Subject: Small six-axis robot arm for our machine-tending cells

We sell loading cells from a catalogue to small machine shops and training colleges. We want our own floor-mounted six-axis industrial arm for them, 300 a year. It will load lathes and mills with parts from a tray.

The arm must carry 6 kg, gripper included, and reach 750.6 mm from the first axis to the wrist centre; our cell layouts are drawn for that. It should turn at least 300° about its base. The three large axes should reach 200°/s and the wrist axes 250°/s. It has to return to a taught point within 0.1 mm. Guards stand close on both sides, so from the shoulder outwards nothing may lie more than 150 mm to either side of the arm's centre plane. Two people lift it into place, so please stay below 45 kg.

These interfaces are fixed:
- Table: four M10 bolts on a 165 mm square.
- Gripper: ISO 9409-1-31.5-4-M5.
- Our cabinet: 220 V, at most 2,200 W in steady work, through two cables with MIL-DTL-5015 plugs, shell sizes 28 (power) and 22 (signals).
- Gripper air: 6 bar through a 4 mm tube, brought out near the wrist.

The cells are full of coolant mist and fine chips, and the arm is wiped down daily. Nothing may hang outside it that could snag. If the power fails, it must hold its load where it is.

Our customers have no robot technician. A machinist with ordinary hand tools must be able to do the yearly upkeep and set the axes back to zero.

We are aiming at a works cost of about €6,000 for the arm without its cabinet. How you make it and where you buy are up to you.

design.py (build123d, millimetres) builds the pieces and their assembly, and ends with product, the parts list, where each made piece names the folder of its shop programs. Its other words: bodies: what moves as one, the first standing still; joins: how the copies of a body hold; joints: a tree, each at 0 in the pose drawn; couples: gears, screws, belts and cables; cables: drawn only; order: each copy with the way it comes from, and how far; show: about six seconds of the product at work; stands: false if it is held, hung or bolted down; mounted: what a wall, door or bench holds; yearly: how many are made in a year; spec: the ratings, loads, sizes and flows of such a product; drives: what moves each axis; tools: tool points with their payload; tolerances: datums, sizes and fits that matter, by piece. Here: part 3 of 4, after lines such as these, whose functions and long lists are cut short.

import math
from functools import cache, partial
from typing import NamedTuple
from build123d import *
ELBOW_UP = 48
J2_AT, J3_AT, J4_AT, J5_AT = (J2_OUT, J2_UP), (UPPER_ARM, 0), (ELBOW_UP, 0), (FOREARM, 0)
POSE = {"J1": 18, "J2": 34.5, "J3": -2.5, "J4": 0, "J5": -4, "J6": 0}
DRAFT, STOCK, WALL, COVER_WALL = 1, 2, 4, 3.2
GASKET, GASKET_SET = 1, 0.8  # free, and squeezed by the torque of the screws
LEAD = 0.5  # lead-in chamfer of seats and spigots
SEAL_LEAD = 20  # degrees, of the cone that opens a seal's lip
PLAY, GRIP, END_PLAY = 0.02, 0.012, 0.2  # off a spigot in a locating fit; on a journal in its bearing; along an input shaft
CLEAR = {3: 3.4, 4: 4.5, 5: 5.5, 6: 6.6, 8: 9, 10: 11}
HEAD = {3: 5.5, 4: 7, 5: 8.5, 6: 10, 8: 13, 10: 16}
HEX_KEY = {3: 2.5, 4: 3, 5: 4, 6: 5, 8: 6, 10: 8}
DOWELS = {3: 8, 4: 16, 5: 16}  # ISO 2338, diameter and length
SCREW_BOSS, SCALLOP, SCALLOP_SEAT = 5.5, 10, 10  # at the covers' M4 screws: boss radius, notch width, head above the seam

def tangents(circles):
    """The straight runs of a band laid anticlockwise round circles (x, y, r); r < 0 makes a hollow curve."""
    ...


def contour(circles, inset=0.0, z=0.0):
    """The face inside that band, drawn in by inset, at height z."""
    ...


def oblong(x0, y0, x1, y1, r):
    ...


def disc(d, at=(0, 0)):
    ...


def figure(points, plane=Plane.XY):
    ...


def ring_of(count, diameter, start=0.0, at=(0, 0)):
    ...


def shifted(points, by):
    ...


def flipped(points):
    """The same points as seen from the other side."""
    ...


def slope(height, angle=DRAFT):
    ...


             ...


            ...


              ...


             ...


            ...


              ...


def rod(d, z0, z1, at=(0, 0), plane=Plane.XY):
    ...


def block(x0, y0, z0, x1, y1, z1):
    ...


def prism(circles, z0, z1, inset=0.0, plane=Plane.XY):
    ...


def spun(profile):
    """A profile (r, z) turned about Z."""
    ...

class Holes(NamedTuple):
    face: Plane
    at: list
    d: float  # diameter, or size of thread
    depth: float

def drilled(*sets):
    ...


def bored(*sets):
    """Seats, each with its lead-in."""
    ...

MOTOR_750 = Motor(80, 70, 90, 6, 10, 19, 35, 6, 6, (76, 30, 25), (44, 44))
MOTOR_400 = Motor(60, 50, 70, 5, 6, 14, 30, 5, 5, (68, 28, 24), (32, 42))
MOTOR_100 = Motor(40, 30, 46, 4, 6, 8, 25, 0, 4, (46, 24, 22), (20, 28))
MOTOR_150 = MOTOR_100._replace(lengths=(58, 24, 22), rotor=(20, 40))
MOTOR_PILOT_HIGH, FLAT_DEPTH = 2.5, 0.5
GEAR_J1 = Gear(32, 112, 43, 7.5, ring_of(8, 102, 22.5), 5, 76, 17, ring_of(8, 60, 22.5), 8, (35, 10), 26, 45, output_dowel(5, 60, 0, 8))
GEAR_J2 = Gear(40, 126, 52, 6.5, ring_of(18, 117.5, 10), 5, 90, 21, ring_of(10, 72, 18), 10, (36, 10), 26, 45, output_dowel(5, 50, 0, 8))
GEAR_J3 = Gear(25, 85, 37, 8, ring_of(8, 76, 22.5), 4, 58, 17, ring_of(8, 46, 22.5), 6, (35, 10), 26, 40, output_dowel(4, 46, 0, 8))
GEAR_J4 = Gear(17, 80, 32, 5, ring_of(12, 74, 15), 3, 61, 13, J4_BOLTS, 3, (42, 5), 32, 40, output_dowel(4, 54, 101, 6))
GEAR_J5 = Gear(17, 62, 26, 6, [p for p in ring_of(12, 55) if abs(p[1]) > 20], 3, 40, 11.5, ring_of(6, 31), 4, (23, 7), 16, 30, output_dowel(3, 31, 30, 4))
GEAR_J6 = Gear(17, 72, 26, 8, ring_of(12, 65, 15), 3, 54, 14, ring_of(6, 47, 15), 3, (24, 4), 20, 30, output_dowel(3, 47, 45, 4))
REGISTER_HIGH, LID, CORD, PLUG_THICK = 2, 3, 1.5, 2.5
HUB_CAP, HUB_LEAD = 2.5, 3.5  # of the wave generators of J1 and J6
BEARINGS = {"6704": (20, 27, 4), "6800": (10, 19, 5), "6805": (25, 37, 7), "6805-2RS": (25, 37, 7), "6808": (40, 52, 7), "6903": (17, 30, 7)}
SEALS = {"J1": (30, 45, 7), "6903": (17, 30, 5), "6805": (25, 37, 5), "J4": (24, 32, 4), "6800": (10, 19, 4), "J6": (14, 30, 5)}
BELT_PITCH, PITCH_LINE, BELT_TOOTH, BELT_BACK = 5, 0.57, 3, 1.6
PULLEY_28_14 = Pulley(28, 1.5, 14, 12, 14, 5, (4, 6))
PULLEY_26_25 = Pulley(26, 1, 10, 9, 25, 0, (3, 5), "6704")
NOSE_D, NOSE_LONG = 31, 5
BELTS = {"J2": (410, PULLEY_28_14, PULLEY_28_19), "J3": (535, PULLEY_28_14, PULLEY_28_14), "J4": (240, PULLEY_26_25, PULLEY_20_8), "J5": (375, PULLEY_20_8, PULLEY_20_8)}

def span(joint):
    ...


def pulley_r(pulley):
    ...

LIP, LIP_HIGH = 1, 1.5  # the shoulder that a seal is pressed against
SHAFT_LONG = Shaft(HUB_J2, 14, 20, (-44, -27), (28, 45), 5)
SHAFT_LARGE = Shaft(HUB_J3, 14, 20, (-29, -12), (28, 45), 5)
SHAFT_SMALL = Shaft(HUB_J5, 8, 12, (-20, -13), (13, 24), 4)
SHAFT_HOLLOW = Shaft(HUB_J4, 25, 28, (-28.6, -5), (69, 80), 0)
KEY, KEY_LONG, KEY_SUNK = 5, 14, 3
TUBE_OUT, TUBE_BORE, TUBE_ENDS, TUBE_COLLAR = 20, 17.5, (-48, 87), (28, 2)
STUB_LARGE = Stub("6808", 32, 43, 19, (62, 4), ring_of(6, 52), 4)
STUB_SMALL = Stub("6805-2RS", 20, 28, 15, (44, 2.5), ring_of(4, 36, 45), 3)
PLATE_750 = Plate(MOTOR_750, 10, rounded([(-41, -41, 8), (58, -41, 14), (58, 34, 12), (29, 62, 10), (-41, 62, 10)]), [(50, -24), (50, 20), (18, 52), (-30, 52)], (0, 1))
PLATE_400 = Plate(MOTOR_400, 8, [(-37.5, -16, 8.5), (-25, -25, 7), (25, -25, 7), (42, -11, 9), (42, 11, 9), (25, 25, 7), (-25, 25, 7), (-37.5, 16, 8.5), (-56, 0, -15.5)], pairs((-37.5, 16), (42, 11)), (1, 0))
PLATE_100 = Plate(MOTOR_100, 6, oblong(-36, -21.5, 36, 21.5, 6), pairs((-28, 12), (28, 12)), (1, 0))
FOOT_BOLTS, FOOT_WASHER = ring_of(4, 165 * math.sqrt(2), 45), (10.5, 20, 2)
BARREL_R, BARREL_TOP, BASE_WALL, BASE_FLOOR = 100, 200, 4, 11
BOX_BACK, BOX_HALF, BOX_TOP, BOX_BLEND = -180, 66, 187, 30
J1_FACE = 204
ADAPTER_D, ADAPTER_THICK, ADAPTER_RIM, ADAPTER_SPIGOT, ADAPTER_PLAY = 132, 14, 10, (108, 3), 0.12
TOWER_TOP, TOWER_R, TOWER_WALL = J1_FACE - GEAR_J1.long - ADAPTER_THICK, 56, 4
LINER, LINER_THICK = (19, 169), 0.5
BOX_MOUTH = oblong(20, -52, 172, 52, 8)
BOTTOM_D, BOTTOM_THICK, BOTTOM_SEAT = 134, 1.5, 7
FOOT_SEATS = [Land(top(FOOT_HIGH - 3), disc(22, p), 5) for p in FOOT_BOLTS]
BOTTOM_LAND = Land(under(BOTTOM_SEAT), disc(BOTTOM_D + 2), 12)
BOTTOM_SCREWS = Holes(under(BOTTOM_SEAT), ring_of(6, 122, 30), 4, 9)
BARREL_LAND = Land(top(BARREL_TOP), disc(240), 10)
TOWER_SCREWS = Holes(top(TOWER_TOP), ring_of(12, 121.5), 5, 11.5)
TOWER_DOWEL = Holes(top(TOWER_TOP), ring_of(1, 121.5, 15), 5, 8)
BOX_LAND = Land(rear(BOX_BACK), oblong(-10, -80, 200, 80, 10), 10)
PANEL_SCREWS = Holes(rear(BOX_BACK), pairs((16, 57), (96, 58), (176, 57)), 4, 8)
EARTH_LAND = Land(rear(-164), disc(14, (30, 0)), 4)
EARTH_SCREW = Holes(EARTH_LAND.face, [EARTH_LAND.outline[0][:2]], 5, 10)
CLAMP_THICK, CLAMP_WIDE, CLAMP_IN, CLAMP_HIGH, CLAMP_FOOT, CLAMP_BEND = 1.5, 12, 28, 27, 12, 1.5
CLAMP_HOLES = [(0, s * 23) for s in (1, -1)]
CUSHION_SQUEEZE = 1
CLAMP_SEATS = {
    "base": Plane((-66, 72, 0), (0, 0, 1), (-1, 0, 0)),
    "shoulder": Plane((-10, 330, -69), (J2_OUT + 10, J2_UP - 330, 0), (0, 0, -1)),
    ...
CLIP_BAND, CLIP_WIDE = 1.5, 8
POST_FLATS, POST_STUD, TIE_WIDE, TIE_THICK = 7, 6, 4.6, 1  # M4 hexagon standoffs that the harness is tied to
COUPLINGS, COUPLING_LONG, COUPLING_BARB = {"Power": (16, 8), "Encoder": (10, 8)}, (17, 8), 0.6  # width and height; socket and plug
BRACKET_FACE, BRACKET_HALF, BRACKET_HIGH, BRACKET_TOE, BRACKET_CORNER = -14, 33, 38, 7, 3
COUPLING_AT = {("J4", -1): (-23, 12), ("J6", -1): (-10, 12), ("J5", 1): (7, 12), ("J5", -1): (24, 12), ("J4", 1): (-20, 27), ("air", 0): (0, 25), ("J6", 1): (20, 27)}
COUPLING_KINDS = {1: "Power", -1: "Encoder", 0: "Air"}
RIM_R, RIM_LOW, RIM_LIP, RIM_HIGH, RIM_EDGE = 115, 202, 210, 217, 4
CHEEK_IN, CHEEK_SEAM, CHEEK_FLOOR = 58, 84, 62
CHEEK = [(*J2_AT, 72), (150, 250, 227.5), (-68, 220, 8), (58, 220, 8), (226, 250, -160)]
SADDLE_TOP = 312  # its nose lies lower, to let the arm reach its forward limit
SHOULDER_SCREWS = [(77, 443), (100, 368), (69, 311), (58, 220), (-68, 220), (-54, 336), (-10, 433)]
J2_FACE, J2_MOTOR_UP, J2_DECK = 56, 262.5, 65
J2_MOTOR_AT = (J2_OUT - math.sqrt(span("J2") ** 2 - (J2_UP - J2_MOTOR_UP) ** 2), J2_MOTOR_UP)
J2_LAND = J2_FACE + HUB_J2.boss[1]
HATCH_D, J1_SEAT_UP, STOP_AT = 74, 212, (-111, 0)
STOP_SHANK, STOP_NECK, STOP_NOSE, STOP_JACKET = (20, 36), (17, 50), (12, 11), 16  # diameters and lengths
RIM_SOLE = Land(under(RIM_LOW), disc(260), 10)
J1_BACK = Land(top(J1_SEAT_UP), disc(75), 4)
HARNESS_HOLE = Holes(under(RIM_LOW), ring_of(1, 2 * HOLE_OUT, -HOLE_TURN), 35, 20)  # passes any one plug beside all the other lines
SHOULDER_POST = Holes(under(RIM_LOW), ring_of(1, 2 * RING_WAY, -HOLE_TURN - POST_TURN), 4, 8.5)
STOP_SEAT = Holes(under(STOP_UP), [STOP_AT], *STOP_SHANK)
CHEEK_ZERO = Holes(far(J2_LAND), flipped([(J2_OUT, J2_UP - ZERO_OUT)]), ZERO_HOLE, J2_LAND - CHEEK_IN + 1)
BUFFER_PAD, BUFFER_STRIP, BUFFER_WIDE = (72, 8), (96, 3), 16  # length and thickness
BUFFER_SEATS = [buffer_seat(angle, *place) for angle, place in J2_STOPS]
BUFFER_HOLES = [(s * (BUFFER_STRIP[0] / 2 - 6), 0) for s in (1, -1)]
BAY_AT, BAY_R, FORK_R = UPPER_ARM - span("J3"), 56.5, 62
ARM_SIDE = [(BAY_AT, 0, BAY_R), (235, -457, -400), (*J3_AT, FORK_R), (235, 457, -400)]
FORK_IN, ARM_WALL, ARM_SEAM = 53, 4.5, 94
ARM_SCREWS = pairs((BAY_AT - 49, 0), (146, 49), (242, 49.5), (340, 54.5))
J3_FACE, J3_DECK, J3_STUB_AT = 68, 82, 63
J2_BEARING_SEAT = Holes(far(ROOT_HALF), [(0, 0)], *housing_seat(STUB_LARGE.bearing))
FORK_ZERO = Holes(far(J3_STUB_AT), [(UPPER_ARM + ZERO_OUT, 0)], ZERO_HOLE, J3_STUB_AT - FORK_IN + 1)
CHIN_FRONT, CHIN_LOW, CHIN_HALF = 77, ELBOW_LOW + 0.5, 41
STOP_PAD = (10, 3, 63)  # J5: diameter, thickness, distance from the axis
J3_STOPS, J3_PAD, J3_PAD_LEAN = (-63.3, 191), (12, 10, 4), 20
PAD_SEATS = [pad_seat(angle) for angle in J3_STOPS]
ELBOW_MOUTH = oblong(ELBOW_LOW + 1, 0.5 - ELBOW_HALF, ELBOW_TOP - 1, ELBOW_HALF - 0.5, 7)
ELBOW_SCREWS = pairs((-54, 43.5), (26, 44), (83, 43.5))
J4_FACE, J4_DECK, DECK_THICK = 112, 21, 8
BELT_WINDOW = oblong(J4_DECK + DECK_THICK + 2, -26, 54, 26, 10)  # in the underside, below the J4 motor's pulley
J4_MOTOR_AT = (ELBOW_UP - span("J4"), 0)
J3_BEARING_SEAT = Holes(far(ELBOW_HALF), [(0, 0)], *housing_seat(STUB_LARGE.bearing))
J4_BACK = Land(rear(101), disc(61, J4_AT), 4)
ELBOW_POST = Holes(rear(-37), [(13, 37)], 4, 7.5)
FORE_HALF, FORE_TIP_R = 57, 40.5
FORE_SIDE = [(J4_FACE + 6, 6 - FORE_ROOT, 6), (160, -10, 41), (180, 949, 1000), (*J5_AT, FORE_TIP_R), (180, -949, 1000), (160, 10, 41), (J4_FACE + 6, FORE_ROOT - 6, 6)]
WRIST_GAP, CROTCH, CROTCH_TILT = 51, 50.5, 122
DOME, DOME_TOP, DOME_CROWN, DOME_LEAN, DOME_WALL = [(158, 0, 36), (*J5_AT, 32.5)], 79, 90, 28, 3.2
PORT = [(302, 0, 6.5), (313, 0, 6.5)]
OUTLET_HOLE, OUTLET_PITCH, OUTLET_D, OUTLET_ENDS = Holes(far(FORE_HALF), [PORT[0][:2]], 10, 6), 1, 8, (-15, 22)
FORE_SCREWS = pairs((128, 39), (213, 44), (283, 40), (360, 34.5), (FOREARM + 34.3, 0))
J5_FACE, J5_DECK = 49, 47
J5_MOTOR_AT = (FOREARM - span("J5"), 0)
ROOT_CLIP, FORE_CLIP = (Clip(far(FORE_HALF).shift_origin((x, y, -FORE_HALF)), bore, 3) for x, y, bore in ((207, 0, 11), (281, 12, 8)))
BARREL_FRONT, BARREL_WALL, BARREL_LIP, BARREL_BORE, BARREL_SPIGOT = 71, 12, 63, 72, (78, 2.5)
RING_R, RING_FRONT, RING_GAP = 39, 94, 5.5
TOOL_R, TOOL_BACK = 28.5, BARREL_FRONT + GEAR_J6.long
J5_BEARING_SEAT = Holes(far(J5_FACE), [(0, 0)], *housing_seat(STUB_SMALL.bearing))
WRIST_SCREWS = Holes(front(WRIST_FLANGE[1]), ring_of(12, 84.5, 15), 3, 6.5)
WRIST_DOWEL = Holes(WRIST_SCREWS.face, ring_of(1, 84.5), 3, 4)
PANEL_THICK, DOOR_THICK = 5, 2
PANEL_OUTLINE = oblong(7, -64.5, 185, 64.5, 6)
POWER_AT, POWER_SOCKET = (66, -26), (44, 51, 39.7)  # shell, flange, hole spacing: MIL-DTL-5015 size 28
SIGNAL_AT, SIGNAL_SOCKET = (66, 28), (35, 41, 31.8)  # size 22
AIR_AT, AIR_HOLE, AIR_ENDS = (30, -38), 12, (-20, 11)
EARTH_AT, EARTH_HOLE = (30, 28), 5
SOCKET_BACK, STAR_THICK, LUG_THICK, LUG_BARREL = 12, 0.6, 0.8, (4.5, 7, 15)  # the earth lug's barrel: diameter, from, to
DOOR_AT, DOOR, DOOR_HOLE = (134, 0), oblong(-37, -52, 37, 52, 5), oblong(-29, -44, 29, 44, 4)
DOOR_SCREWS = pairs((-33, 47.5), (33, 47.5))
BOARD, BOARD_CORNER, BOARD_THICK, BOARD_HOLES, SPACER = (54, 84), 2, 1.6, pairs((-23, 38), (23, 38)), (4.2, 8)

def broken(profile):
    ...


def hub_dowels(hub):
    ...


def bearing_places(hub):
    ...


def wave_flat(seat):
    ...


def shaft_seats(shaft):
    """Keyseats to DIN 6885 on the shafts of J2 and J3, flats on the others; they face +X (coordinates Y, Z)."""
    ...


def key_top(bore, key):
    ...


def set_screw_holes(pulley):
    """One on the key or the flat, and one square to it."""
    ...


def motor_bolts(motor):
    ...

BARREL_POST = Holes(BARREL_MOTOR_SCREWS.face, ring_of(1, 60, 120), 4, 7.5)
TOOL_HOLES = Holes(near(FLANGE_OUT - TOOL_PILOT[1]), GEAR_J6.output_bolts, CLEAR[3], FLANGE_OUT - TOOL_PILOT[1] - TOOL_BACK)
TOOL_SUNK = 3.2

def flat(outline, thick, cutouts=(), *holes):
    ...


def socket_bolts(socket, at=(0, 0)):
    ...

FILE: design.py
def gasket_face(outline, inset, opening, screws, thread):
    """A rim between the outline and the opening, with an eye at each screw."""
    with BuildSketch() as gasket:
        add(contour(outline, inset))
        with BuildSketch(mode=Mode.SUBTRACT):
            add(opening)
            with Locations(*screws):
                Circle(SCREW_BOSS + 0.2, mode=Mode.SUBTRACT)
        with Locations(*screws):
            Circle(CLEAR[thread] / 2, mode=Mode.SUBTRACT)
    return gasket.sketch.face()


GASKETS = {
    "shoulder": lambda: gasket_face(CHEEK, slope(CHEEK_SEAM), contour(CHEEK, WALL + 1.5), SHOULDER_SCREWS, 4),
    "upper arm": lambda: gasket_face(ARM_SIDE, slope(ARM_SEAM), contour(ARM_SIDE, ARM_WALL + 2), ARM_SCREWS, 4),
    "elbow": lambda: gasket_face(ELBOW_MOUTH, 0, contour(ELBOW_MOUTH, WALL), ELBOW_SCREWS, 4),
    "forearm": lambda: gasket_face(FORE_SIDE, slope(FORE_HALF), contour(DOME, 3.5), FORE_SCREWS, 3),
    "panel": lambda: gasket_face(PANEL_OUTLINE, 0, contour(BOX_MOUTH), PANEL_SCREWS.at, 4),
    "door": lambda: gasket_face(DOOR, 0, contour(DOOR_HOLE), DOOR_SCREWS, 3),
    "bottom": lambda: gasket_face(disc(BOTTOM_D), 0, contour(disc(ADAPTER_SPIGOT[0])), BOTTOM_SCREWS.at, 4),
}


def make_gasket(seam):
    with BuildPart() as gasket:
        extrude(GASKETS[seam](), amount=GASKET, dir=(0, 0, 1))
    return gasket.part


# ---- Bought parts
def ring(inner, outer, z0, z1, inner_edge=0.0, outer_edge=0.0):
    return spun(broken([(inner / 2, z0, inner_edge), (outer / 2, z0, outer_edge), (outer / 2, z1, outer_edge), (inner / 2, z1, inner_edge)]))


def solid_of(*solids, less=()):
    with BuildPart() as part:
        add(list(solids))
        if less:
            add(list(less), mode=Mode.SUBTRACT)
    return part.part


def hexagon(across, z0, z1):
    return Solid.extrude(figure(ring_of(6, across / math.cos(math.pi / 6))).translate((0, 0, z0)), (0, 0, z1 - z0))


def make_screw(standard, d, long):
    """ISO 4762 cap screw, ISO 7380 button head or ISO 4026 set screw."""
    tip = min(0.12 * d, 0.6)
    shank = [(0, -long), (d / 2 - tip, -long), (d / 2, tip - long), (d / 2, 0)]
    if standard == "ISO4026":
        return solid_of(spun([*shank, (0, 0)]), less=[hexagon(d / 2, -1.5, 1)])
    if standard == "ISO7380":
        return solid_of(spun([*shank, (0.95 * d, 0), (0.95 * d, 0.08 * d), (0.8 * d, 0.3 * d), (0.42 * d, 0.55 * d), (0, 0.55 * d)]), less=[hexagon(0.62 * d, 0.15 * d, d)])
    r = HEAD[d] / 2
    return solid_of(spun([*shank, (r, 0), (r, 0.9 * d), (r - 0.1 * d, d), (0, d)]), less=[hexagon(HEX_KEY[d], 0.45 * d, 2 * d)])


def make_bearing_ring(number, outer):
    """The row of balls is drawn on the inner ring."""
    bore, d, wide = BEARINGS[number]
    split, ball = bore + 0.3 * (d - bore), (d - bore) / 16
    if outer:
        return solid_of(ring(split + 0.1, d, 0, wide, 0, 0.3), less=[Pos(0, 0, wide / 2) * Solid.make_torus(split / 2, ball + 0.02)])
    return solid_of(ring(bore, split, 0, wide, 0.3), Pos(0, 0, wide / 2) * Solid.make_torus(split / 2, ball))


def motor_case(motor, z0, z1):
    half, relief = motor.frame / 2, HEAD[motor.thread] / 2 + 0.8
    corners = [prism([(x, y, relief), (1.5 * x, 1.5 * y, relief + 0.1 * motor.frame)], z0 - 1, z1 + 1) for x, y in motor_bolts(motor)]
    return solid_of(block(-half, -half, z0, half, half, z1), less=corners)


def motor_levels(motor):
    """Where stator, brake and encoder end."""
    return [-sum(motor.lengths[: k + 1]) for k in range(3)]


def motor_socket(motor, side):
    """The keyed power socket (side 1) or encoder socket (-1), beside the encoder's cap."""
    f, back = motor.frame, motor_levels(motor)[1]
    return block(0.12 * f + 0.5 * (side > 0), (0.2 * side - 0.13) * f, back - 12, 0.36 * f, (0.2 * side + 0.13) * f, back - 0.5 * (side < 0))


def make_stator(motor):
    half, back, (drum, long) = motor.frame / 2, motor_levels(motor)[0], motor.rotor
    with BuildPart() as stator:
        add(prism(oblong(-half, -half, half, half, 0.1 * motor.frame), -motor.flange, 0))
        add([motor_case(motor, back, -motor.flange), rod(motor.pilot - PLAY, 0, MOTOR_PILOT_HIGH)])
        add([rod(drum + 1, (back - long) / 2 - 2, (back + long) / 2 + 2), rod(motor.shaft + 1.1, back, 5)], mode=Mode.SUBTRACT)
        drilled(Holes(near(0), motor_bolts(motor), CLEAR[motor.thread], motor.flange))
    return stator.part


def make_rotor(motor):
    (stator, brake, _), (drum, long), r = motor_levels(motor), motor.rotor, motor.shaft / 2
    with BuildPart() as rotor:
        add([rod(motor.shaft - PLAY, 0, motor.shaft_long), rod(motor.shaft + 1, stator + 1, MOTOR_PILOT_HIGH + 0.5), rod(drum, (stator - long) / 2, (stator + long) / 2)])
        add([rod(r, brake - 8, stator + 1), rod(0.6 * motor.frame, stator - 7, stator - 4), rod(0.2 * motor.frame, brake - 9, brake - 8)])
        if motor.key:
            add(block(0, PLAY - motor.key / 2, motor.shaft_long - 16, key_top(motor.shaft, motor.key), motor.key / 2 - PLAY, motor.shaft_long - 3))
        else:
            add(block(r - FLAT_DEPTH, -r, motor.shaft_long - 12, r + 1, r, motor.shaft_long + 1), mode=Mode.SUBTRACT)
        add(rod(motor.end_thread, motor.shaft_long - 12, motor.shaft_long), mode=Mode.SUBTRACT)
    return rotor.part


def make_brake(motor):
    stator, brake, _ = motor_levels(motor)
    return solid_of(motor_case(motor, brake, stator), motor_socket(motor, 1), less=[rod(0.6 * motor.frame + 2, stator - 7.3, stator - 3.7), rod(motor.shaft / 2 + 1, brake, stator)])


def make_encoder(motor):
    _, brake, end = motor_levels(motor)
    f = motor.frame
    with BuildPart() as encoder:
        add(rod(0.78 * f, end, brake))
        add([block(0.12 * f, -f, end, f, f, brake), rod(0.21 * f, brake - 11, brake)], mode=Mode.SUBTRACT)
        add(motor_socket(motor, -1))
    return encoder.part


def gear_rollers(gear, wider=0.0):
    r, z, a = gear.output / 2, -(gear.setback + 2 + gear.output_thick) / 2, min(0.05 * gear.size, 1.6) + wider
    return spun([(r - a, z), (r, z - a), (r + a, z), (r, z + a)])


def gear_seal(gear):
    return ring(gear.output, gear.output + 3.6, -gear.setback - 1.5, -gear.setback)


def gear_levels(gear):
    """The pitch diameter, and where the teeth begin and end."""
    end = LID + 0.5 - gear.long
    return 2.54 * gear.size, min(-gear.output_thick - 2.5, end + 0.64 * gear.size), end


def o_ring_bore(gear):
    return gear.register + 5


def make_circular_spline(gear, lid_hole, lid_seat):
    """With the output bearing's outer ring and the back lid, which may have a seat (diameter, depth) for a plug or a seal."""
    pitch, start, end = gear_levels(gear)
    with BuildPart() as housing:
        add([rod(gear.d, -gear.long, -gear.setback), rod(gear.register - PLAY, -gear.long - REGISTER_HIGH, -gear.long)])
        add([rod(gear.output + 0.1, -gear.output_thick, 0), rod(max(gear.output, pitch) + 2, start, 0.5 - gear.output_thick)], mode=Mode.SUBTRACT)
        add([rod(pitch + 0.1, end - 0.5, start + 1), rod(lid_hole, -gear.long - 5, 0), gear_rollers(gear), gear_seal(gear)], mode=Mode.SUBTRACT)
        add(ring(o_ring_bore(gear) - 0.4, o_ring_bore(gear) + 2 * CORD + 1, -gear.long, 0.8 * CORD - gear.long), mode=Mode.SUBTRACT)
        drilled(Holes(near(-gear.setback), gear.bolts, CLEAR[gear.thread], gear.long))
        if lid_seat:
            drilled(Holes(far(gear.long + REGISTER_HIGH), [(0, 0)], *lid_seat))
    return housing.part


def make_flexspline(gear):
    """With the output flange, which is the bearing's inner ring."""
    pitch, _, end = gear_levels(gear)
    back = -gear.output_thick
    with BuildPart() as output:
        add([rod(gear.output - PLAY, back, 0), rod(pitch, end, back)])
        add([rod(pitch - 1.6, end, back - 1), rod(gear.through - 2, -gear.long, 0), gear_rollers(gear, 0.05)], mode=Mode.SUBTRACT)
        add(rod(gear.through, -gear.seat[1] - PLUG_THICK if gear is GEAR_J1 else -gear.long, 0), mode=Mode.SUBTRACT)
        if gear is not GEAR_J1:
            add(rod(gear.seat[0] + 1.6, -2.7, -1.3), mode=Mode.SUBTRACT)
        bored(Holes(near(0), [(0, 0)], *gear.seat))
        drilled(Holes(near(0), gear.output_bolts, gear.output_thread, gear.output_thick - 1.5), gear.dowel)
    return output.part


def make_spigot_seal(gear):
    """The O-ring in the output's centre bore."""
    return solid_of(Pos(0, 0, -2) * Solid.make_torus(gear.seat[0] / 2 + 0.3, 0.5))


def make_wave_generator(gear, bore, key, z0, z1, hub, screw=0):
    """The cam with its thin bearing, in the cup's open end, on a hub from z0 to z1. On a motor's shaft the hub is the seal's
    track: it has a cone toward the seal, and its bore and keyway end blind, under a cap that only the end screw passes."""
    pitch, start, end = gear_levels(gear)
    with BuildPart() as cam:
        add([rod(pitch - 1.7, end + 0.5, start), rod(hub, z0, z1)])
        add([rod(hub - 4, z1, 0), rod(hub - 1, z0 - 10, z0)], mode=Mode.SUBTRACT)
        if screw:
            add(rod(hub, z1, z1 + HUB_CAP))
            add(spun([(hub / 2 - slope(HUB_LEAD, SEAL_LEAD), z0), (hub / 2 + 1, z0), (hub / 2 + 1, z0 + HUB_LEAD), (hub / 2, z0 + HUB_LEAD)]), mode=Mode.SUBTRACT)
            drilled(Holes(near(z1 + HUB_CAP), [(0, 0)], screw + 0.2, HUB_CAP))
        bored(Holes(far(-z0) if screw else near(z1), [(0, 0)], bore, z1 - z0))
        if key:
            add(block(0, -key / 2 - PLAY, z0, key_top(bore, key) + 0.3, key / 2 + PLAY, z1), mode=Mode.SUBTRACT)
        else:
            low, high = (z1 - 8, z1) if gear is GEAR_J6 else (z0, z0 + wave_flat((z0, z1)))
            add(block(bore / 2 - FLAT_DEPTH + PLAY, -bore / 4, low, bore / 2 + 0.1, bore / 4, high))
    return cam.part


def make_o_ring(gear):
    return solid_of(Solid.make_torus((o_ring_bore(gear) + CORD) / 2, CORD / 2))


def make_shaft_seal(bore, outer, wide):
    """Its back lies at Z = 0, and its lip, drawn free, looks toward the grease."""
    r, rim = bore / 2, outer / 2 + 0.1
    return solid_of(spun([(r + 0.6, 0), (rim, 0), (rim, wide), (rim - 1, wide), (rim - 1, 1.2), (r + 1.6, 1.2), (r + 1.6, wide - 0.6), (r + 0.6, wide - 0.6), (r - 0.2, wide - 1.4), (r + 0.6, wide - 2.4)]))


def make_belt(joint):
    """From the reducer's pulley at the origin to the motor's on +X."""
    # Teeth are drawn on the straight runs only
    _, wheel, driver = BELTS[joint]
    band = [(0, 0, pulley_r(wheel) + 0.02), (span(joint), 0, pulley_r(driver) + 0.02)]
    runs = tangents([(x, y, r - 0.6) for x, y, r in band])
    teeth = [rod(BELT_TOOTH, 0, wheel.belt, tuple(a + (b - a).normalized() * s)[:2]) for a, b in runs for s in range(15, round((b - a).length) - 14, BELT_PITCH)]
    with BuildPart() as belt:
        add(prism(band, 0, wheel.belt, -BELT_BACK))
        add(prism(band, 0, wheel.belt), mode=Mode.SUBTRACT)
        add(teeth)
    return belt.part


def make_pin(d, diamond=False):
    """A diamond pin's upper half is a press fit; its lower half is a locating fit, and is relieved to two lands."""
    long, r = DOWELS[d], (d + GRIP * diamond) / 2
    reliefs = [Solid.extrude(figure([(s * r / 4, r), (s * 0.75 * r, 0), (s * r / 4, -r), (s * d, -r), (s * d, r)]), (0, 0, long / 2)) for s in (1, -1)]
    return solid_of(spun(broken([(0, 0), (r, 0, 0.1 * d), (r, long, 0.1 * d), (0, long)])), less=[*reliefs, ring(d - PLAY, 2 * d, 0, long / 2)] if diamond else ())


def make_key():
    return solid_of(prism([(0, s * (KEY_LONG - KEY) / 2, (KEY + GRIP) / 2) for s in (-1, 1)], 0, KEY))


def make_cable_bush(stub):
    """It lines the stub's bore, with its collar on the flange and its barb in the far chamfer."""
    r, thick, end = stub.bore / 2, stub.flange[1], -stub.long
    return solid_of(spun([(r - 1, end), (r + 0.7, end), (r + 0.7, end + 0.3), (r + 0.2, end + 0.8), (r + 0.2, thick), (r + 2.5, thick), (r + 2.5, thick + 1), (r - 0.6, thick + 1), (r - 1, thick + 0.6)]))


def make_tube_bush():
    """It lines an end of the cable tube."""
    return solid_of(ring(TUBE_BORE - 1.2, TUBE_BORE - 2 * PLAY, -8, 0), ring(TUBE_BORE - 1.2, TUBE_OUT - 0.2, 0, 1.5, 0.5))


def make_harness_bush():
    return solid_of(ring(HARNESS_HOLE.d - 2, HARNESS_HOLE.d + 0.4, -7, 0), ring(HARNESS_HOLE.d - 2, HARNESS_HOLE.d + 2, 0, 1, 0.4))


def make_face_seal():
    """Its lip is drawn free; the shoulder bends it down by a fifth."""
    r, high = BARREL_R - 4.5, 1.25 * (RIM_LOW - BARREL_TOP)
    return solid_of(spun([(r, 0), (r + 4, 0), (r + 4, 0.7), (r + 1.6, 0.7), (r + 4, high - 0.6), (r + 3.6, high), (r, 0.9)]))


def make_hatch_plug():
    wall = WALL + 0.6
    return solid_of(rod(HATCH_D + 5, 0, 1.2), ring(HATCH_D - 5, HATCH_D + 0.6, -wall, 0), ring(HATCH_D - 5, HATCH_D + 3, -wall - 0.8, -wall))


def make_window_plug():
    """Z = 0 lies on the chin's underside at the parting."""
    wall = WALL + 0.9
    lips = [prism(BELT_WINDOW, 0, 1, -2), prism(BELT_WINDOW, -wall, 0, -0.3), prism(BELT_WINDOW, -wall - 0.8, -wall, -1)]
    return solid_of(*lips, less=[prism(BELT_WINDOW, -wall - 1, -0.5, 2)])


def make_socket(socket):
    shell, flange, _ = socket
    with BuildPart() as part:
        add([prism(oblong(-flange / 2, -flange / 2, flange / 2, flange / 2, 4), 0, 3), rod(shell, -SOCKET_BACK, 20)])
        add(rod(shell - 5, 8, 20), mode=Mode.SUBTRACT)
        add([rod(1.6, 8, 17, p) for p in ring_of(12, shell - 12) + ring_of(6, shell - 24)] + [block(shell / 2 - 4, -1.2, 8, shell / 2 - 2, 1.2, 20)])
        drilled(Holes(near(3), socket_bolts(socket), CLEAR[3], 3))
    return part.part


def make_socket_gasket(socket):
    shell, flange, _ = socket
    return flat(oblong(-flange / 2, -flange / 2, flange / 2, flange / 2, 4), GASKET, [disc(shell + 0.2), *(disc(CLEAR[3], p) for p in socket_bolts(socket))])


def make_earth_lug():
    d, start, end = LUG_BARREL
    return solid_of(prism([(0, 0, 4.75), (start + 1, 0, 2)], 0, LUG_THICK), rod(d, start, end, (0, d / 2), front(0)), less=[rod(5.3, -1, 2)])


def make_cushion(cables):
    """Drawn as it lies round its cables (y, z, diameter)."""
    pad = prism(oblong(-CLAMP_IN / 2, 0, CLAMP_IN / 2, CLAMP_HIGH + CUSHION_SQUEEZE, 2), -CLAMP_WIDE / 2, CLAMP_WIDE / 2, plane=front(0))
    ways = [rod(d + 0.1, -10, 10, (y, z), front(0)) for y, z, d in [(0, CLAMP_HIGH / 2, 9), *cables]]
    return solid_of(max(solid_of(pad, less=ways).solids(), key=lambda s: s.volume))


def make_cable_clip(clip):
    up, half, (eye,) = clip.bore / 2 + CLIP_BAND, CLIP_WIDE / 2, clip.screw.at
    loop, tab = rod(2 * up, -half, half, (0, up), front(0)), block(-half, 0, 0, half, eye[1] + half, 1)
    return solid_of(loop, tab, less=[rod(clip.bore, -5, 5, (0, up), front(0)), rod(CLEAR[clip.thread], -1, 2, eye)])


def make_coupling_socket(wide, high):
    """It is pushed through the bracket, whose face lies at Z = 0, up to its collar; two barbs then hold it."""
    # The contacts of socket and plug are not drawn
    w, h, back, mouth = wide / 2, high / 2, -sum(COUPLING_LONG) / 2, (COUPLING_LONG[0] - COUPLING_LONG[1]) / 2
    barbs = [Solid.extrude(figure([(s * w, CLAMP_THICK + 0.1), (s * (w + COUPLING_BARB), CLAMP_THICK + 0.1), (s * w, mouth)], under(-2)), (0, 4, 0)) for s in (1, -1)]
    return solid_of(prism(oblong(-w, -h, w, h, 0.3), back, mouth), block(-w - 1, -2, -1, w + 1, 2, 0), *barbs, less=[block(1 - w, 1 - h, mouth - 7, w - 1, h - 1, mouth)])


def make_coupling_plug(wide, high):
    """With the latch on its upper side."""
    w, h, end, mouth = wide / 2, high / 2, sum(COUPLING_LONG) / 2, (COUPLING_LONG[0] - COUPLING_LONG[1]) / 2
    latch = [block(-1.5, h, mouth + 2, 1.5, h + 1, mouth + 4), block(-1.5, h + 0.5, mouth - 2, 1.5, h + 1.5, end)]
    return solid_of(prism(oblong(-w, -h, w, h, 0.3), mouth, end), block(1.05 - w, 1.05 - h, mouth - 6.5, w - 1.05, h - 1.05, mouth), *latch)


def make_air_union():
    return solid_of(hexagon(14, 0, 5), rod(AIR_HOLE, -14, 0), rod(10, *AIR_ENDS), less=[rod(AIR_D, *AIR_ENDS)])


def make_tie_post(long):
    return solid_of(hexagon(POST_FLATS, 0, long), rod(4, -POST_STUD, 0), less=[rod(3.3, long - 8, long)])


def make_cable_tie(cables):
    """Drawn as it lies round its post and its cables (x, y, diameter)."""
    middle = sum((Vector(x, y) for x, y, _ in cables), Vector()) / len(cables)
    band = [(0, 0, POST_FLATS / math.sqrt(3) - 0.02), (middle.X, middle.Y, max((Vector(x, y) - middle).length + d / 2 + 0.2 for x, y, d in cables))]
    head = rod(5, -TIE_WIDE / 2, TIE_WIDE / 2, tuple(middle.normalized() * -band[0][2] * 1.4)[:2])
    return solid_of(prism(band, -TIE_WIDE / 2, TIE_WIDE / 2, -TIE_THICK), head, less=[prism(band, -TIE_WIDE, TIE_WIDE)])


def make_liner():
    """It covers the barrel's cast wall where the J1 loop rolls, all but the window to the box."""
    r = BARREL_R - BASE_WALL
    return solid_of(ring(2 * (r - LINER_THICK), 2 * r, *LINER), less=[block(-BARREL_R, -50, 0, 0, 50, BARREL_TOP)])


def make_buffer_strip():
    long, thick = BUFFER_STRIP
    return flat(oblong(-long / 2, -BUFFER_WIDE / 2, long / 2, BUFFER_WIDE / 2, 1), thick, [disc(CLEAR[4], p) for p in BUFFER_HOLES])


def make_buffer_pad():
    long, thick = BUFFER_PAD
    return solid_of(prism(oblong(-long / 2, -BUFFER_WIDE / 2, long / 2, BUFFER_WIDE / 2, 2), BUFFER_STRIP[1], BUFFER_STRIP[1] + thick))


def make_port_plug(outlet):
    """A lip on each side of the cover, and a sunk middle."""
    inner, outer = DOME_TOP - 3.6, DOME_TOP + 0.8
    lips = [prism(PORT, inner - 1, inner, -0.8), prism(PORT, inner, outer, -0.25), prism(PORT, outer, outer + 0.5, -0.6)]
    return solid_of(*lips, less=[prism(PORT, outer - 2, outer + 1, 1.2), *[rod(OUTLET_D - 0.2, 0, 100, OUTLET_HOLE.at[0])] * outlet])


def make_air_outlet():
    """Its inner end passes the tapped hole with the tube in it."""
    return solid_of(hexagon(12, 0, 6), rod(OUTLET_HOLE.d, -9, 0), ring(AIR_D, OUTLET_D, *OUTLET_ENDS, 0, LEAD), less=[rod(AIR_D, *OUTLET_ENDS)])


# ---- Where each copy sits, which body it moves with, and the order of assembly
BASE = Rot(90, 0, 0)
SHOULDER = Rot(0, 0, POSE["J1"]) * BASE
ARM = SHOULDER * Pos(*J2_AT) * Rot(0, 0, 90 + POSE["J2"])
ELBOW = ARM * Pos(*J3_AT) * Rot(0, 0, POSE["J3"] - 90)
FORE = ELBOW * Pos(0, ELBOW_UP) * Rot(POSE["J4"], 0, 0)
WRIST = FORE * Pos(*J5_AT) * Rot(0, 0, POSE["J5"])
TOOL = WRIST * front(0).location * Rot(0, 0, POSE["J6"])
FLIP = Rot(180, 0, 0)
PLACES, BODIES, JOINS, JOINTS, COUPLES, MOTORS, SCREWS = {}, {"base": []}, [], [], [], {}, {}


def spot(at, x=0, y=0, z=0):
    return list((at * Pos(x, y, z)).position)


def heading(at, x=0, y=0, z=1):
    return list(((at * Pos(x, y, z)).position - at.position).normalized())


def copy(piece, body, at):
    PLACES.setdefault(piece, []).append(at)
    name = f"{piece}-{len(PLACES[piece])}"
    BODIES.setdefault(body, []).append(name)
    return name


class Bench:
    """A list of assembly steps."""

    def __init__(self, name=None):
        self.name, self.steps = name, []

    def put(self, copies, way=None, travel=120, **more):
        self.steps.append({"put": copies, **({"from": way, "travel": travel} if way else {}), **more})
        return copies[0]

    def fit(self, piece, body, at, way=(0, 0, 1), travel=120):
        return self.put([copy(piece, body, at)], heading(at, *way) if self.steps else None, travel)

    def screws(self, size, body, at, points, rise=0.0, standard="ISO4762", role="screw", travel=120):
        """Screws whose heads bear at rise above the frame at."""
        piece = f"M{size[0]}x{size[1]} {role}"
        SCREWS[piece] = (standard, *size)
        return self.put([copy(piece, body, at * Pos(*p, rise)) for p in points], heading(at), travel)

    def bring(self, other, way, travel=200):
        self.steps += [{"group": other.name, "steps": other.steps}, {"put": ["@" + other.name], "from": way, "travel": travel}]


def motor_name(motor):
    return {MOTOR_750: "750 W", MOTOR_400: "400 W", MOTOR_150: "150 W", MOTOR_100: "100 W"}[motor]


def fit_motor(bench, joint, motor, body, at, screw):
    """The motor comes from behind its face; its screws pass its flange."""
    name = motor_name(motor)
    parts = [copy(f"{name} {part}", f"{joint} rotor" if part == "rotor" else body, at) for part in ("stator", "rotor", "brake", "encoder")]
    bench.put(parts, heading(at, z=-1), 60)
    bench.screws((motor.thread, screw), body, at * FLIP, motor_bolts(motor), motor.flange, travel=140)
    JOINTS.append({"name": f"{joint} rotor", "type": "hinge", "on": body, "moves": f"{joint} rotor", "at": spot(at), "axis": heading(at)})
    MOTORS[joint] = (motor, at, body, parts[:2])


def fit_reducer(bench, joint, gear, housing, output, cam, screw=None):
    """housing, output, cam: the body and the frame of each part."""
    bench.fit(f"O-ring {o_ring_bore(gear)}", housing[0], housing[1] * Pos(0, 0, CORD / 2 - gear.long))
    parts = [copy(f"{joint} {part}", *on) for part, on in (("circular spline", housing), ("crossed rollers", housing), ("lip seal", housing), ("flexspline", output), ("wave generator", cam))]
    if gear is not GEAR_J1:
        parts.append(copy(f"{joint} spigot seal", *output))
    if gear is GEAR_J4:
        parts.append(copy("J4 back seal", housing[0], housing[1] * Pos(0, 0, -gear.long - REGISTER_HIGH)))
        JOINS.append([parts[-1], parts[0], "press"])
    bench.put(parts, heading(housing[1]))
    if screw:
        bench.screws((gear.thread, screw), *housing, gear.bolts, -gear.setback)


def fit_bearing(bench, number, inner, outer, at, way):
    rings = [copy(f"Bearing {number} inner ring", inner, at), copy(f"Bearing {number} outer ring", outer, at)]
    bench.put(rings, heading(at, z=way))
    return rings


def fit_seal(bench, sizes, body, at, into, way):
    JOINS.append([bench.fit("Shaft seal {}x{}x{}".format(*sizes), body, at, (0, 0, way)), into, "press"])


def fit_dowel(bench, holes, deep, body, at, into):
    """It clocks two pieces to each other; it is driven in until it stands deep in the farther one."""
    JOINS.append([bench.fit(f"Dowel {holes.d}", body, at * holes.face.location * Pos(*holes.at[0], -deep), travel=150), into, "press"])


def fit_diamond_pin(bench, gear, body, at, into, way=1):
    """It clocks a reducer's output, which its spigot centres; the pin's lands lie square to the radius."""
    (x, y), = gear.dowel.at
    place = at * Pos(x, y, 0.5 - gear.dowel.depth) * Rot(0, 0, math.degrees(math.atan2(y, x)))
    JOINS.append([bench.fit(f"Diamond pin {gear.dowel.d}", body, place, (0, 0, way), 150), into, "press"])


def fit_pulley(bench, pulley, body, at, way):
    wheel = bench.fit(f"Pulley {pulley.teeth}T bore {pulley.bore}", body, at, (0, 0, way), 40)
    seats = (key_top(pulley.bore, pulley.key) if pulley.key else pulley.bore / 2 - FLAT_DEPTH, (pulley.bore - PLAY) / 2)
    for hole, seat in zip(set_screw_holes(pulley), seats):
        bench.screws(pulley.set_screw, body, at * hole.face.location, hole.at, seat + pulley.set_screw[1] - pulley_r(pulley), "ISO4026", "set screw, thread lock", 25)
    return wheel


END_WASHERS = {(4, "end"): (4.3, 12, 1), (5, "end"): (5.5, 18, 2), (4, "sealing"): (4.1, 7.2, 1), (6, "sealing"): (6.2, 11, 1)}


def fit_end_screw(bench, thread, body, at, washer="end"):
    bench.fit(f"M{thread} {washer} washer", body, at, travel=170)
    bench.screws((thread, {4: 8, 5: 10, 6: 12}[thread]), body, at, [(0, 0)], END_WASHERS[thread, washer][2], "ISO7380", "end screw, thread lock", 170)


def fit_plug(bench, d, body, at, into):
    JOINS.append([bench.fit(f"Sealing plug {d}", body, at, travel=170), into, "press"])


def input_cartridge(joint, fixed, at):
    """Shaft, two bearings, hub and seal, built on the bench."""
    name, shaft = SHAFTS[joint]
    bench, body, hub = Bench(f"{joint} input"), f"{joint} input", shaft.hub
    spindle = bench.fit(name, body, at)
    for z, way in zip(bearing_places(hub), (-1, 1)):
        JOINS.append([fit_bearing(bench, hub.bearing, body, fixed, at * Pos(0, 0, z), way)[0], spindle, "press"])
    fit_seal(bench, SEALS[hub.bearing], fixed, at * Pos(0, 0, hub.long) * FLIP, bench.fit(f"{joint} hub", fixed, at), -1)
    if shaft.end == PULLEY_28_14.bore:
        for seat in shaft_seats(shaft):
            JOINS.append([bench.fit("Key", body, at * seat.face.location * Pos(0, (seat.outline[0][1] + seat.outline[1][1]) / 2), travel=20), spindle, "press"])
    JOINTS.append({"name": body, "type": "hinge", "on": fixed, "moves": body, "at": spot(at), "axis": heading(at)})
    return bench


def belt_drive(line, joint, plate, fixed, at, turn, wheel, input_at, level, way=1, motor=None):
    """Motor, plate and pulley go in together. at: the motor's face; turn: its sockets; level: the belt's middle over input_at."""
    bench, body, pulley = Bench(f"{joint} motor"), f"{joint} rotor", BELTS[joint][2]
    bench.fit(f"{motor_name(plate.motor)} motor plate", fixed, at)
    fit_motor(bench, joint, motor or plate.motor, fixed, at * Rot(0, 0, turn), (plate.motor.flange + plate.thick) // 2 * 2)
    across = (input_at.inverse() * at).position
    middle = (at.inverse() * input_at * Pos(0, 0, level)).position.Z
    driver = fit_pulley(bench, pulley, body, at * Rot(0, 0, turn) * Pos(0, 0, middle - pulley.flange - pulley.wide / 2), 1)
    line.bring(bench, heading(at, z=way), 200)
    face = at * Pos(0, 0, plate.thick) if way > 0 else at * FLIP
    line.put([copy("M4 washer", fixed, face * Pos(*p)) for p in plate.slots], heading(face), 160)
    line.screws((4, plate.thick // 2 * 2 + 8), fixed, face, plate.slots, 0.8, travel=160)
    belt = copy(f"{joint} belt", fixed, input_at * Rot(0, 0, math.degrees(math.atan2(across.Y, across.X))) * Pos(0, 0, level - pulley.belt / 2))
    line.put([belt], in_place="wound")  # the closed belt is slipped on; the plate is then drawn back and its screws tightened
    COUPLES.append({"follows": body, "drive": f"{joint} input", "between": [driver, wheel], "belt": belt})


def fit_input_pulley(bench, joint, shaft, at):
    """Its flange lies opposite the motor pulley's, so that the two guide the belt."""
    pulley, body = BELTS[joint][1], f"{joint} input"
    if shaft is SHAFT_HOLLOW:
        return fit_pulley(bench, pulley, body, at * Pos(0, 0, shaft.pulley[0]), 1), shaft.pulley[1] - pulley.wide / 2
    return fit_pulley(bench, pulley, body, at * Pos(0, 0, shaft.pulley[0] + pulley.wide + pulley.flange) * FLIP, -1), shaft.pulley[0] + pulley.wide / 2


def close_fork(line, joint, shaft, stub, link, fixed, moving, hub_at, stub_at, screws):
    """With the moving link between the cheeks: the hub from one side, the stub from the other."""
    hub, size = shaft.hub, "Large" if stub is STUB_LARGE else "Small"
    gear, boss, thick = hub.gear, hub.boss[1], hub.flange[1]
    line.bring(input_cartridge(joint, fixed, hub_at), heading(hub_at), 120)
    fit_diamond_pin(line, gear, fixed, hub_at, f"{joint} hub-1")
    fit_dowel(line, hub_dowels(hub)[1], DOWELS[gear.dowel.d] - 0.5, fixed, hub_at, link)
    line.screws((gear.output_thread, screws[0]), fixed, hub_at, gear.output_bolts, boss + thick - hub.sunk)
    line.screws((hub.thread, screws[1]), fixed, hub_at, hub.bolts, boss + thick, *(("ISO7380", "button screw") if stub is STUB_SMALL else ()))
    fit_end_screw(line, shaft.thread, f"{joint} input", hub_at * Pos(0, 0, shaft.wave[0]) * FLIP)
    fit_plug(line, gear.through, moving, hub_at * Pos(0, 0, PLUG_THICK - gear.long - REGISTER_HIGH) * FLIP, f"{joint} circular spline-1")
    stub_copy = line.fit(f"{size} stub", fixed, stub_at)
    line.screws((stub.thread, screws[2]), fixed, stub_at, stub.bolts, stub.flange[1], *(("ISO7380", "button screw") if stub is STUB_SMALL else ()))
    JOINS.append([line.fit(f"{size} cable bush", fixed, stub_at), stub_copy, "press"])
    return fit_input_pulley(line, joint, shaft, hub_at)


def fit_support_bearing(bench, stub, fixed, moving, link, at):
    rings = fit_bearing(bench, stub.bearing, fixed, moving, at * Pos(0, 0, -BEARINGS[stub.bearing][2]), 1)
    JOINS.append([rings[1], link, "press"])


def fit_cover(line, cover, gasket, body, gasket_at, at, points, seam, size=(4, 16), rise=SCALLOP_SEAT):
    line.put([copy(gasket, body, gasket_at)], heading(at))
    name = line.fit(cover, body, at)
    line.screws(size, body, at, points, seam + rise, role=COVER_SCREW)
    return name


def fit_clamp(line, name, frame, body):
    at = CLAMPS[name] = frame * CLAMP_SEATS[name].location
    line.fit(f"{name.capitalize()} cable cushion", body, at, travel=150)
    line.fit("Harness clamp", body, at, travel=150)
    line.screws((4, 8), body, at, CLAMP_HOLES, CLAMP_THICK, travel=150)


def fit_tie_post(bench, name, long, body, frame, hole):
    """The harness is tied to it near its end."""
    at = frame * hole.face.location * Pos(*hole.at[0])
    TIES[name] = (long, body, at * Pos(0, 0, long - 6), bench.fit(f"Tie post {long}", body, at))


def fit_zero_plug(line, body, frame, hole, into):
    JOINS.append([line.fit("Zero hole plug", body, frame * hole.face.location * Pos(*hole.at[0])), into, "press"])


COVER_SCREW, CLAMPS, TIES = "cover screw, thread lock", {}, {}
RATIOS = {"J1": 80, "J2": 80, "J3": 100, "J4": 80, "J5": 80, "J6": 50}
SHAFTS = {"J2": ("Long input shaft", SHAFT_LONG), "J3": ("Large input shaft", SHAFT_LARGE), "J4": ("Hollow input shaft", SHAFT_HOLLOW), "J5": ("Small input shaft", SHAFT_SMALL)}
line = Bench()

# Base and J1
line.fit("Base", "base", BASE)
# Four M10x30 bolts on washers hold the foot to the table. Two are drawn, across a diagonal; they end at the mounting
# face and so only rest in their holes
for p in FOOT_BOLTS[::2]:
    seat = BASE * FOOT_SEATS[0].face.location * Pos(*p)
    washer = line.fit("Foot washer", "base", seat, travel=220)
    JOINS.extend([[washer, "Base-1", "rests"], [line.fit("Foot bolt", "base", seat * Pos(0, 0, FOOT_WASHER[2]), travel=220), washer, "rests"]])
JOINS.append([line.put([copy("Wear liner", "base", BASE * top(0).location)], in_place="wound"), "Base-1", "glue"])
j1_at, j1_motor = top(J1_FACE).location, BASE * top(TOWER_TOP - ADAPTER_SPIGOT[1]).location * Rot(0, 0, 180)
bench = Bench("J1 drive")
fit_seal(bench, SEALS["J1"], "base", BASE * top(TOWER_TOP + LIP).location, bench.fit("J1 adapter", "base", BASE * top(TOWER_TOP).location), 1)
fit_motor(bench, "J1", MOTOR_750, "base", j1_motor, 20)
fit_reducer(bench, "J1", GEAR_J1, ("base", BASE * j1_at), ("shoulder", SHOULDER * j1_at), ("J1 rotor", BASE * j1_at * Rot(0, 0, 180)), 45)
fit_end_screw(bench, MOTOR_750.end_thread, "J1 rotor", j1_motor * Pos(0, 0, MOTOR_750.shaft_long + 0.3 + HUB_CAP), "sealing")
fit_plug(bench, GEAR_J1.through, "shoulder", SHOULDER * j1_at * Pos(0, 0, -GEAR_J1.seat[1] - PLUG_THICK), "J1 flexspline-1")
line.bring(bench, heading(BASE * j1_at), 220)
fit_dowel(line, TOWER_DOWEL, TOWER_DOWEL.depth - 0.5, "base", BASE, "Base-1")
line.screws((5, 20), "base", BASE * TOWER_SCREWS.face.location, TOWER_SCREWS.at, ADAPTER_RIM)
JOINS.append([line.fit("J1 face seal", "base", BASE * BARREL_LAND.face.location), "Base-1", "glue"])
bench = Bench("shoulder")
bench.fit("Shoulder", "shoulder", SHOULDER)
sole = SHOULDER * RIM_SOLE.face.location
stop_at = SHOULDER * STOP_SEAT.face.location * Pos(*STOP_AT)
JOINS.append([bench.fit("Stop pin", "shoulder", stop_at), "Shoulder-1", "press"])
JOINS.append([bench.fit("Stop bush jacket", "shoulder", stop_at * Pos(0, 0, STOP_NECK[1])), "Stop pin-1", "press"])
JOINS.append([bench.fit("Harness bush", "shoulder", sole * Pos(*HARNESS_HOLE.at[0])), "Shoulder-1", "glue"])
fit_tie_post(bench, "shoulder", 35, "shoulder", SHOULDER, SHOULDER_POST)

for seat in (SHOULDER * seat.location for seat in BUFFER_SEATS):
    bar = [copy(f"Buffer {part}", "shoulder", seat) for part in ("strip", "pad")]
    bench.put(bar, heading(seat))
    JOINS.append([*bar, "glue"])
    bench.screws((4, 10), "shoulder", seat, BUFFER_HOLES, BUFFER_STRIP[1], role=COVER_SCREW)
line.bring(bench, heading(BASE * j1_at), 70)
fit_diamond_pin(line, GEAR_J1, "shoulder", SHOULDER * j1_at, "Shoulder-1")
line.screws((8, 20), "shoulder", SHOULDER * J1_BACK.face.location, GEAR_J1.output_bolts, travel=270)
JOINS.append([line.fit("Hatch plug", "shoulder", SHOULDER * top(SADDLE_TOP).location, travel=170), "Shoulder-1", "press"])

# Upper arm and J2
hub_at = SHOULDER * Pos(*J2_AT, J2_FACE)
bench = Bench("upper arm")
bench.fit("Upper arm", "upper arm", ARM)
for at in (side * seat.location for side in (ARM, ARM * Pos(0, 0, -2 * FORK_IN - J3_PAD[1])) for seat in PAD_SEATS):
    JOINS.append([bench.fit("Elbow stop pad", "upper arm", at, travel=30), "Upper arm-1", "glue"])
fit_reducer(bench, "J2", GEAR_J2, ("upper arm", ARM * Pos(0, 0, J2_FACE)), ("shoulder", hub_at), ("J2 input", hub_at), 55)
fit_support_bearing(bench, STUB_LARGE, "shoulder", "upper arm", "Upper arm-1", ARM * J2_BEARING_SEAT.face.location)
line.bring(bench, heading(ARM, 1, 0, 0), 200)
wheel, level = close_fork(line, "J2", SHAFT_LONG, STUB_LARGE, "Shoulder-1", "shoulder", "upper arm", hub_at, SHOULDER * Pos(*J2_AT, -J2_LAND) * FLIP, (20, 16, 12))
belt_drive(line, "J2", PLATE_750, "shoulder", SHOULDER * Pos(*J2_MOTOR_AT, J2_DECK), 0, wheel, hub_at, level)
fit_zero_plug(line, "shoulder", SHOULDER, CHEEK_ZERO, "Shoulder-1")

# Elbow and J3
hub_at = ARM * Pos(*J3_AT, J3_FACE)
bench = Bench("elbow")
bench.fit("Elbow housing", "elbow", ELBOW)
fit_support_bearing(bench, STUB_LARGE, "upper arm", "elbow", "Elbow housing-1", ELBOW * J3_BEARING_SEAT.face.location)
line.bring(bench, heading(ARM, 1, 0, 0), 160)
fit_reducer(line, "J3", GEAR_J3, ("elbow", ELBOW * Pos(0, 0, J3_FACE)), ("upper arm", hub_at), ("J3 input", hub_at), 35)
wheel, level = close_fork(line, "J3", SHAFT_LARGE, STUB_LARGE, "Upper arm-1", "upper arm", "elbow", hub_at, ARM * Pos(*J3_AT, -J3_STUB_AT) * FLIP, (20, 14, 12))
belt_drive(line, "J3", PLATE_400, "upper arm", ARM * Pos(BAY_AT, 0, J3_DECK), 0, wheel, hub_at, level)
fit_zero_plug(line, "upper arm", ARM, FORK_ZERO, "Upper arm-1")

# Forearm and J4. Its belt is hung on the input pulley through the elbow's mouth, and is led onto the motor's pulley and
# checked through the window below. It runs round the harness: to change it, the lines to J5, J6 and the tool are unplugged
# at the bracket in the upper arm and drawn through the J3 stub into the elbow; the belt is then slipped over their ends.
hub_at = ELBOW * rear(J4_FACE).location * Pos(*J4_AT)
bench = Bench("forearm")
bench.fit("Forearm", "forearm", FORE)
for side in (1, -1):
    seat = FORE * Pos(*J5_AT) * Rot(0, 0, side * CROTCH_TILT) * Pos(STOP_PAD[2], side * CROTCH) * Rot(side * 90, 0, 0)
    JOINS.append([bench.fit("Stop pad", "forearm", seat, travel=30), "Forearm-1", "glue"])
tube, tube_at = Bench("cable tube"), FORE * rear(J4_FACE).location
JOINS.append([tube.fit("Cable tube", "forearm", tube_at), "Forearm-1", "glue"])
for end in (Pos(0, 0, TUBE_ENDS[0]) * FLIP, Pos(0, 0, TUBE_ENDS[1])):
    JOINS.append([tube.fit("Tube bush", "forearm", tube_at * end), "Cable tube-1", "glue"])
bench.bring(tube, heading(tube_at), 130)
drive = input_cartridge("J4", "elbow", hub_at)
wheel, level = fit_input_pulley(drive, "J4", SHAFT_HOLLOW, hub_at)
steady_at = hub_at * Pos(0, 0, SHAFT_HOLLOW.pulley[1] + NOSE_LONG - BEARINGS[PULLEY_26_25.steady][2])
JOINS.append([fit_bearing(drive, PULLEY_26_25.steady, "forearm", "J4 input", steady_at, 1)[1], wheel, "press"])
fit_reducer(bench, "J4", GEAR_J4, ("forearm", tube_at), ("elbow", hub_at), ("J4 input", hub_at), 35)
bench.bring(drive, heading(hub_at), 130)
JOINS.append(["J4 wave generator-1", "Hollow input shaft-1", "glue"])  # the flat carries the torque; retaining compound holds the cam lengthwise, as a hollow shaft takes no end screw
line.bring(bench, heading(hub_at, z=-1), 120)
fit_diamond_pin(line, GEAR_J4, "elbow", hub_at, "Elbow housing-1")
line.screws((GEAR_J4.output_thread, 20), "elbow", ELBOW * J4_BACK.face.location, shifted(GEAR_J4.output_bolts, J4_AT), travel=200)
belt_drive(line, "J4", PLATE_100, "elbow", ELBOW * front(J4_DECK - PLATE_100.thick).location * Pos(*J4_MOTOR_AT), 90, wheel, hub_at, level, -1, MOTOR_150)
JOINS.append([line.fit("Belt window plug", "elbow", ELBOW * under(CHIN_LOW).location, travel=15), "Elbow housing-1", "press"])
fit_tie_post(line, "elbow", 25, "elbow", ELBOW, ELBOW_POST)

# Wrist and J5
hub_at = FORE * Pos(*J5_AT, J5_FACE)
bench = Bench("wrist")
bench.fit("Wrist body", "wrist", WRIST)
fit_dowel(bench, WRIST_DOWEL, WRIST_DOWEL.depth - 0.5, "wrist", WRIST, "Wrist body-1")
fit_reducer(bench, "J5", GEAR_J5, ("wrist", WRIST * Pos(0, 0, J5_FACE)), ("forearm", hub_at), ("J5 input", hub_at), 25)
fit_support_bearing(bench, STUB_SMALL, "forearm", "wrist", "Wrist body-1", WRIST * J5_BEARING_SEAT.face.location)
line.bring(bench, heading(FORE, 1, 0, 0), 120)
wheel, level = close_fork(line, "J5", SHAFT_SMALL, STUB_SMALL, "Forearm-1", "forearm", "wrist", hub_at, FORE * Pos(*J5_AT, -FORE_HALF) * FLIP, (12, 8, 8))
belt_drive(line, "J5", PLATE_100, "forearm", FORE * Pos(*J5_MOTOR_AT, J5_DECK), 0, wheel, hub_at, level)

# J6. Its leads have a loop to spare in the forearm, so that they are plugged in and tied before the drive goes home.
nose = WRIST * front(0).location
j6_at, j6_motor = nose * Pos(0, 0, TOOL_BACK), nose * Pos(0, 0, BARREL_FRONT - BARREL_WALL) * Rot(0, 0, -90)
bench = Bench("J6 drive")
fit_seal(bench, SEALS["J6"], "wrist", nose * Pos(0, 0, BARREL_LIP), bench.fit("Wrist barrel", "wrist", nose), 1)
fit_motor(bench, "J6", MOTOR_100, "wrist", j6_motor, 12)
fit_tie_post(bench, "wrist", 40, "wrist", nose, BARREL_POST)
fit_reducer(bench, "J6", GEAR_J6, ("wrist", j6_at), ("flange", TOOL * Pos(0, 0, TOOL_BACK)), ("J6 rotor", j6_at * Rot(0, 0, -90)))
fit_end_screw(bench, MOTOR_100.end_thread, "J6 rotor", j6_motor * Pos(0, 0, MOTOR_100.shaft_long + 0.3 + HUB_CAP), "sealing")
bench.fit("Front ring", "wrist", nose)
bench.screws((3, 30), "wrist", nose, GEAR_J6.bolts, RING_FRONT)
# The flange lies face down on the anvil while its pin is pressed in, so that no force goes through the reducer's bearing.
flange = Bench("tool flange")
fit_diamond_pin(flange, GEAR_J6, "flange", TOOL * Pos(0, 0, TOOL_BACK), flange.fit("Tool flange", "flange", TOOL), -1)
bench.bring(flange, heading(TOOL), 40)
bench.screws((3, 12), "flange", TOOL * TOOL_HOLES.face.location, TOOL_HOLES.at, -TOOL_SUNK)
line.bring(bench, heading(nose), 110)
line.screws((3, 30), "wrist", nose, WRIST_SCREWS.at, BARREL_FRONT, role=COVER_SCREW)

# Harness clamps. The harness is threaded first, and the split cushions are laid round it; that step is left out
for name, frame, body in (("base", BASE, "base"), ("shoulder", SHOULDER, "shoulder"), ("bay", ARM, "upper arm"), ("arm", ARM, "upper arm")):
    fit_clamp(line, name, frame, body)
bench, seat = Bench("coupling bracket"), ARM * CLAMP_SEATS["couplings"].location
bracket = bench.fit("Coupling bracket", "upper arm", seat)
COUPLED = {key: seat * front(BRACKET_FACE).location * Pos(*at) for key, at in COUPLING_AT.items()}
bench.fit("Air coupling", "upper arm", COUPLED["air", 0] * FLIP, travel=30)
bench.fit("Air coupling nut", "upper arm", COUPLED["air", 0] * Pos(0, 0, CLAMP_THICK), travel=30)
line.bring(bench, heading(seat), 60)
line.screws((4, 8), "upper arm", seat, CLAMP_HOLES, CLAMP_THICK, travel=150)
for (_, side), at in COUPLED.items():
    if side:
        halves = [copy(f"{COUPLING_KINDS[side]} coupling {half}", "upper arm", at) for half in ("socket", "plug")]
        for half, way in zip(halves, (-1, 1)):
            line.put([half], path=[[24 * v for v in heading(at, z=way)], [80 * v for v in heading(seat)]])
        JOINS.append([halves[0], bracket, "snap"])
line.fit("Air outlet", "forearm", FORE * OUTLET_HOLE.face.location * Pos(*OUTLET_HOLE.at[0]))
for clip in (ROOT_CLIP, FORE_CLIP):
    line.fit(f"Cable clip {clip.bore}", "forearm", FORE * clip.seat.location)
    line.screws((3, 6), "forearm", FORE * clip.seat.location, clip.screw.at, 1)
for name, (_, body, at, post) in TIES.items():
    JOINS.append([line.put([copy(f"{name.capitalize()} cable tie", body, at)], in_place="tied"), post, "tie"])

# The base casting's own earth screw
base_lug_at = BASE * EARTH_LAND.face.location * Pos(*EARTH_SCREW.at[0], STAR_THICK)
line.fit("Toothed washer", "base", base_lug_at * Pos(0, 0, -STAR_THICK))
line.fit("Earth lug", "base", base_lug_at)
line.screws((5, 10), "base", base_lug_at, [(0, 0)], LUG_THICK, role="earth screw")

# Connector plate, battery door and bottom plate
PANEL_AT = BASE * rear(BOX_BACK - GASKET_SET).location
outside = PANEL_AT * Pos(0, 0, PANEL_THICK)
door_at = outside * Pos(*DOOR_AT, GASKET_SET)
BOARD_AT = door_at * Pos(0, 0, DOOR_THICK - SPACER[1]) * FLIP
bench = Bench("connector plate")
bench.fit("Connector plate", "base", PANEL_AT)
for piece, socket, at in (("Power socket", POWER_SOCKET, POWER_AT), ("Signal socket", SIGNAL_SOCKET, SIGNAL_AT)):
    bench.fit(f"{piece} gasket", "base", outside * Pos(*at))
    bench.fit(piece, "base", outside * Pos(*at, GASKET_SET))
    bench.screws((3, 8), "base", outside, socket_bolts(socket, at), GASKET_SET + 3, role=COVER_SCREW)
bench.fit("Air inlet", "base", outside * Pos(*AIR_AT))
bench.fit("Air inlet nut", "base", PANEL_AT * Pos(*AIR_AT) * FLIP)
# The plate's earth screw is tapped into it, and toothed washers cut through the paint on both sides.
lug_at = PANEL_AT * Pos(*EARTH_AT, -STAR_THICK) * FLIP * Rot(0, 0, 45)
for at in (outside * Pos(*EARTH_AT), lug_at * Pos(0, 0, -STAR_THICK)):
    bench.fit("Toothed washer", "base", at)
bench.screws((5, 16), "base", outside, [EARTH_AT], STAR_THICK, role="earth screw")
bench.fit("Earth lug", "base", lug_at)
bench.fit("Earth nut", "base", lug_at * Pos(0, 0, LUG_THICK))
line.fit("Panel gasket", "base", BASE * BOX_LAND.face.location)
line.bring(bench, heading(PANEL_AT), 60)
line.screws((4, 12), "base", outside, PANEL_SCREWS.at, role=COVER_SCREW)
line.fit("Door gasket", "base", outside * Pos(*DOOR_AT))
bench = Bench("battery door")
bench.fit("Battery door", "base", door_at)
spacers = [copy("Board spacer", "base", BOARD_AT * Pos(*p, -SPACER[1])) for p in BOARD_HOLES]
bench.put(spacers, heading(outside), 20)
JOINS.extend([spacer, "Battery door-1", "press"] for spacer in spacers)  # clinched; their grooves aren't drawn
bench.fit("Encoder board", "base", BOARD_AT)
bench.screws((3, 6), "base", BOARD_AT, BOARD_HOLES, BOARD_THICK)
line.bring(bench, heading(outside), 60)
line.screws((3, 8), "base", door_at, DOOR_SCREWS, DOOR_THICK, role=COVER_SCREW)
bottom_at = BASE * BOTTOM_LAND.face.location
line.fit("Bottom gasket", "base", bottom_at)
line.fit("Bottom plate", "base", bottom_at * Pos(0, 0, GASKET_SET))
line.screws((4, 10), "base", bottom_at, BOTTOM_SCREWS.at, GASKET_SET + BOTTOM_THICK, "ISO7380", "button screw, thread lock")

# Covers
fit_cover(line, "Shoulder cover", "Shoulder gasket", "shoulder", SHOULDER * Pos(0, 0, CHEEK_SEAM), SHOULDER, SHOULDER_SCREWS, CHEEK_SEAM)
fit_cover(line, "Far shoulder cover", "Shoulder gasket", "shoulder", SHOULDER * Pos(0, 0, -CHEEK_SEAM - GASKET), SHOULDER * FLIP, flipped(SHOULDER_SCREWS), CHEEK_SEAM)
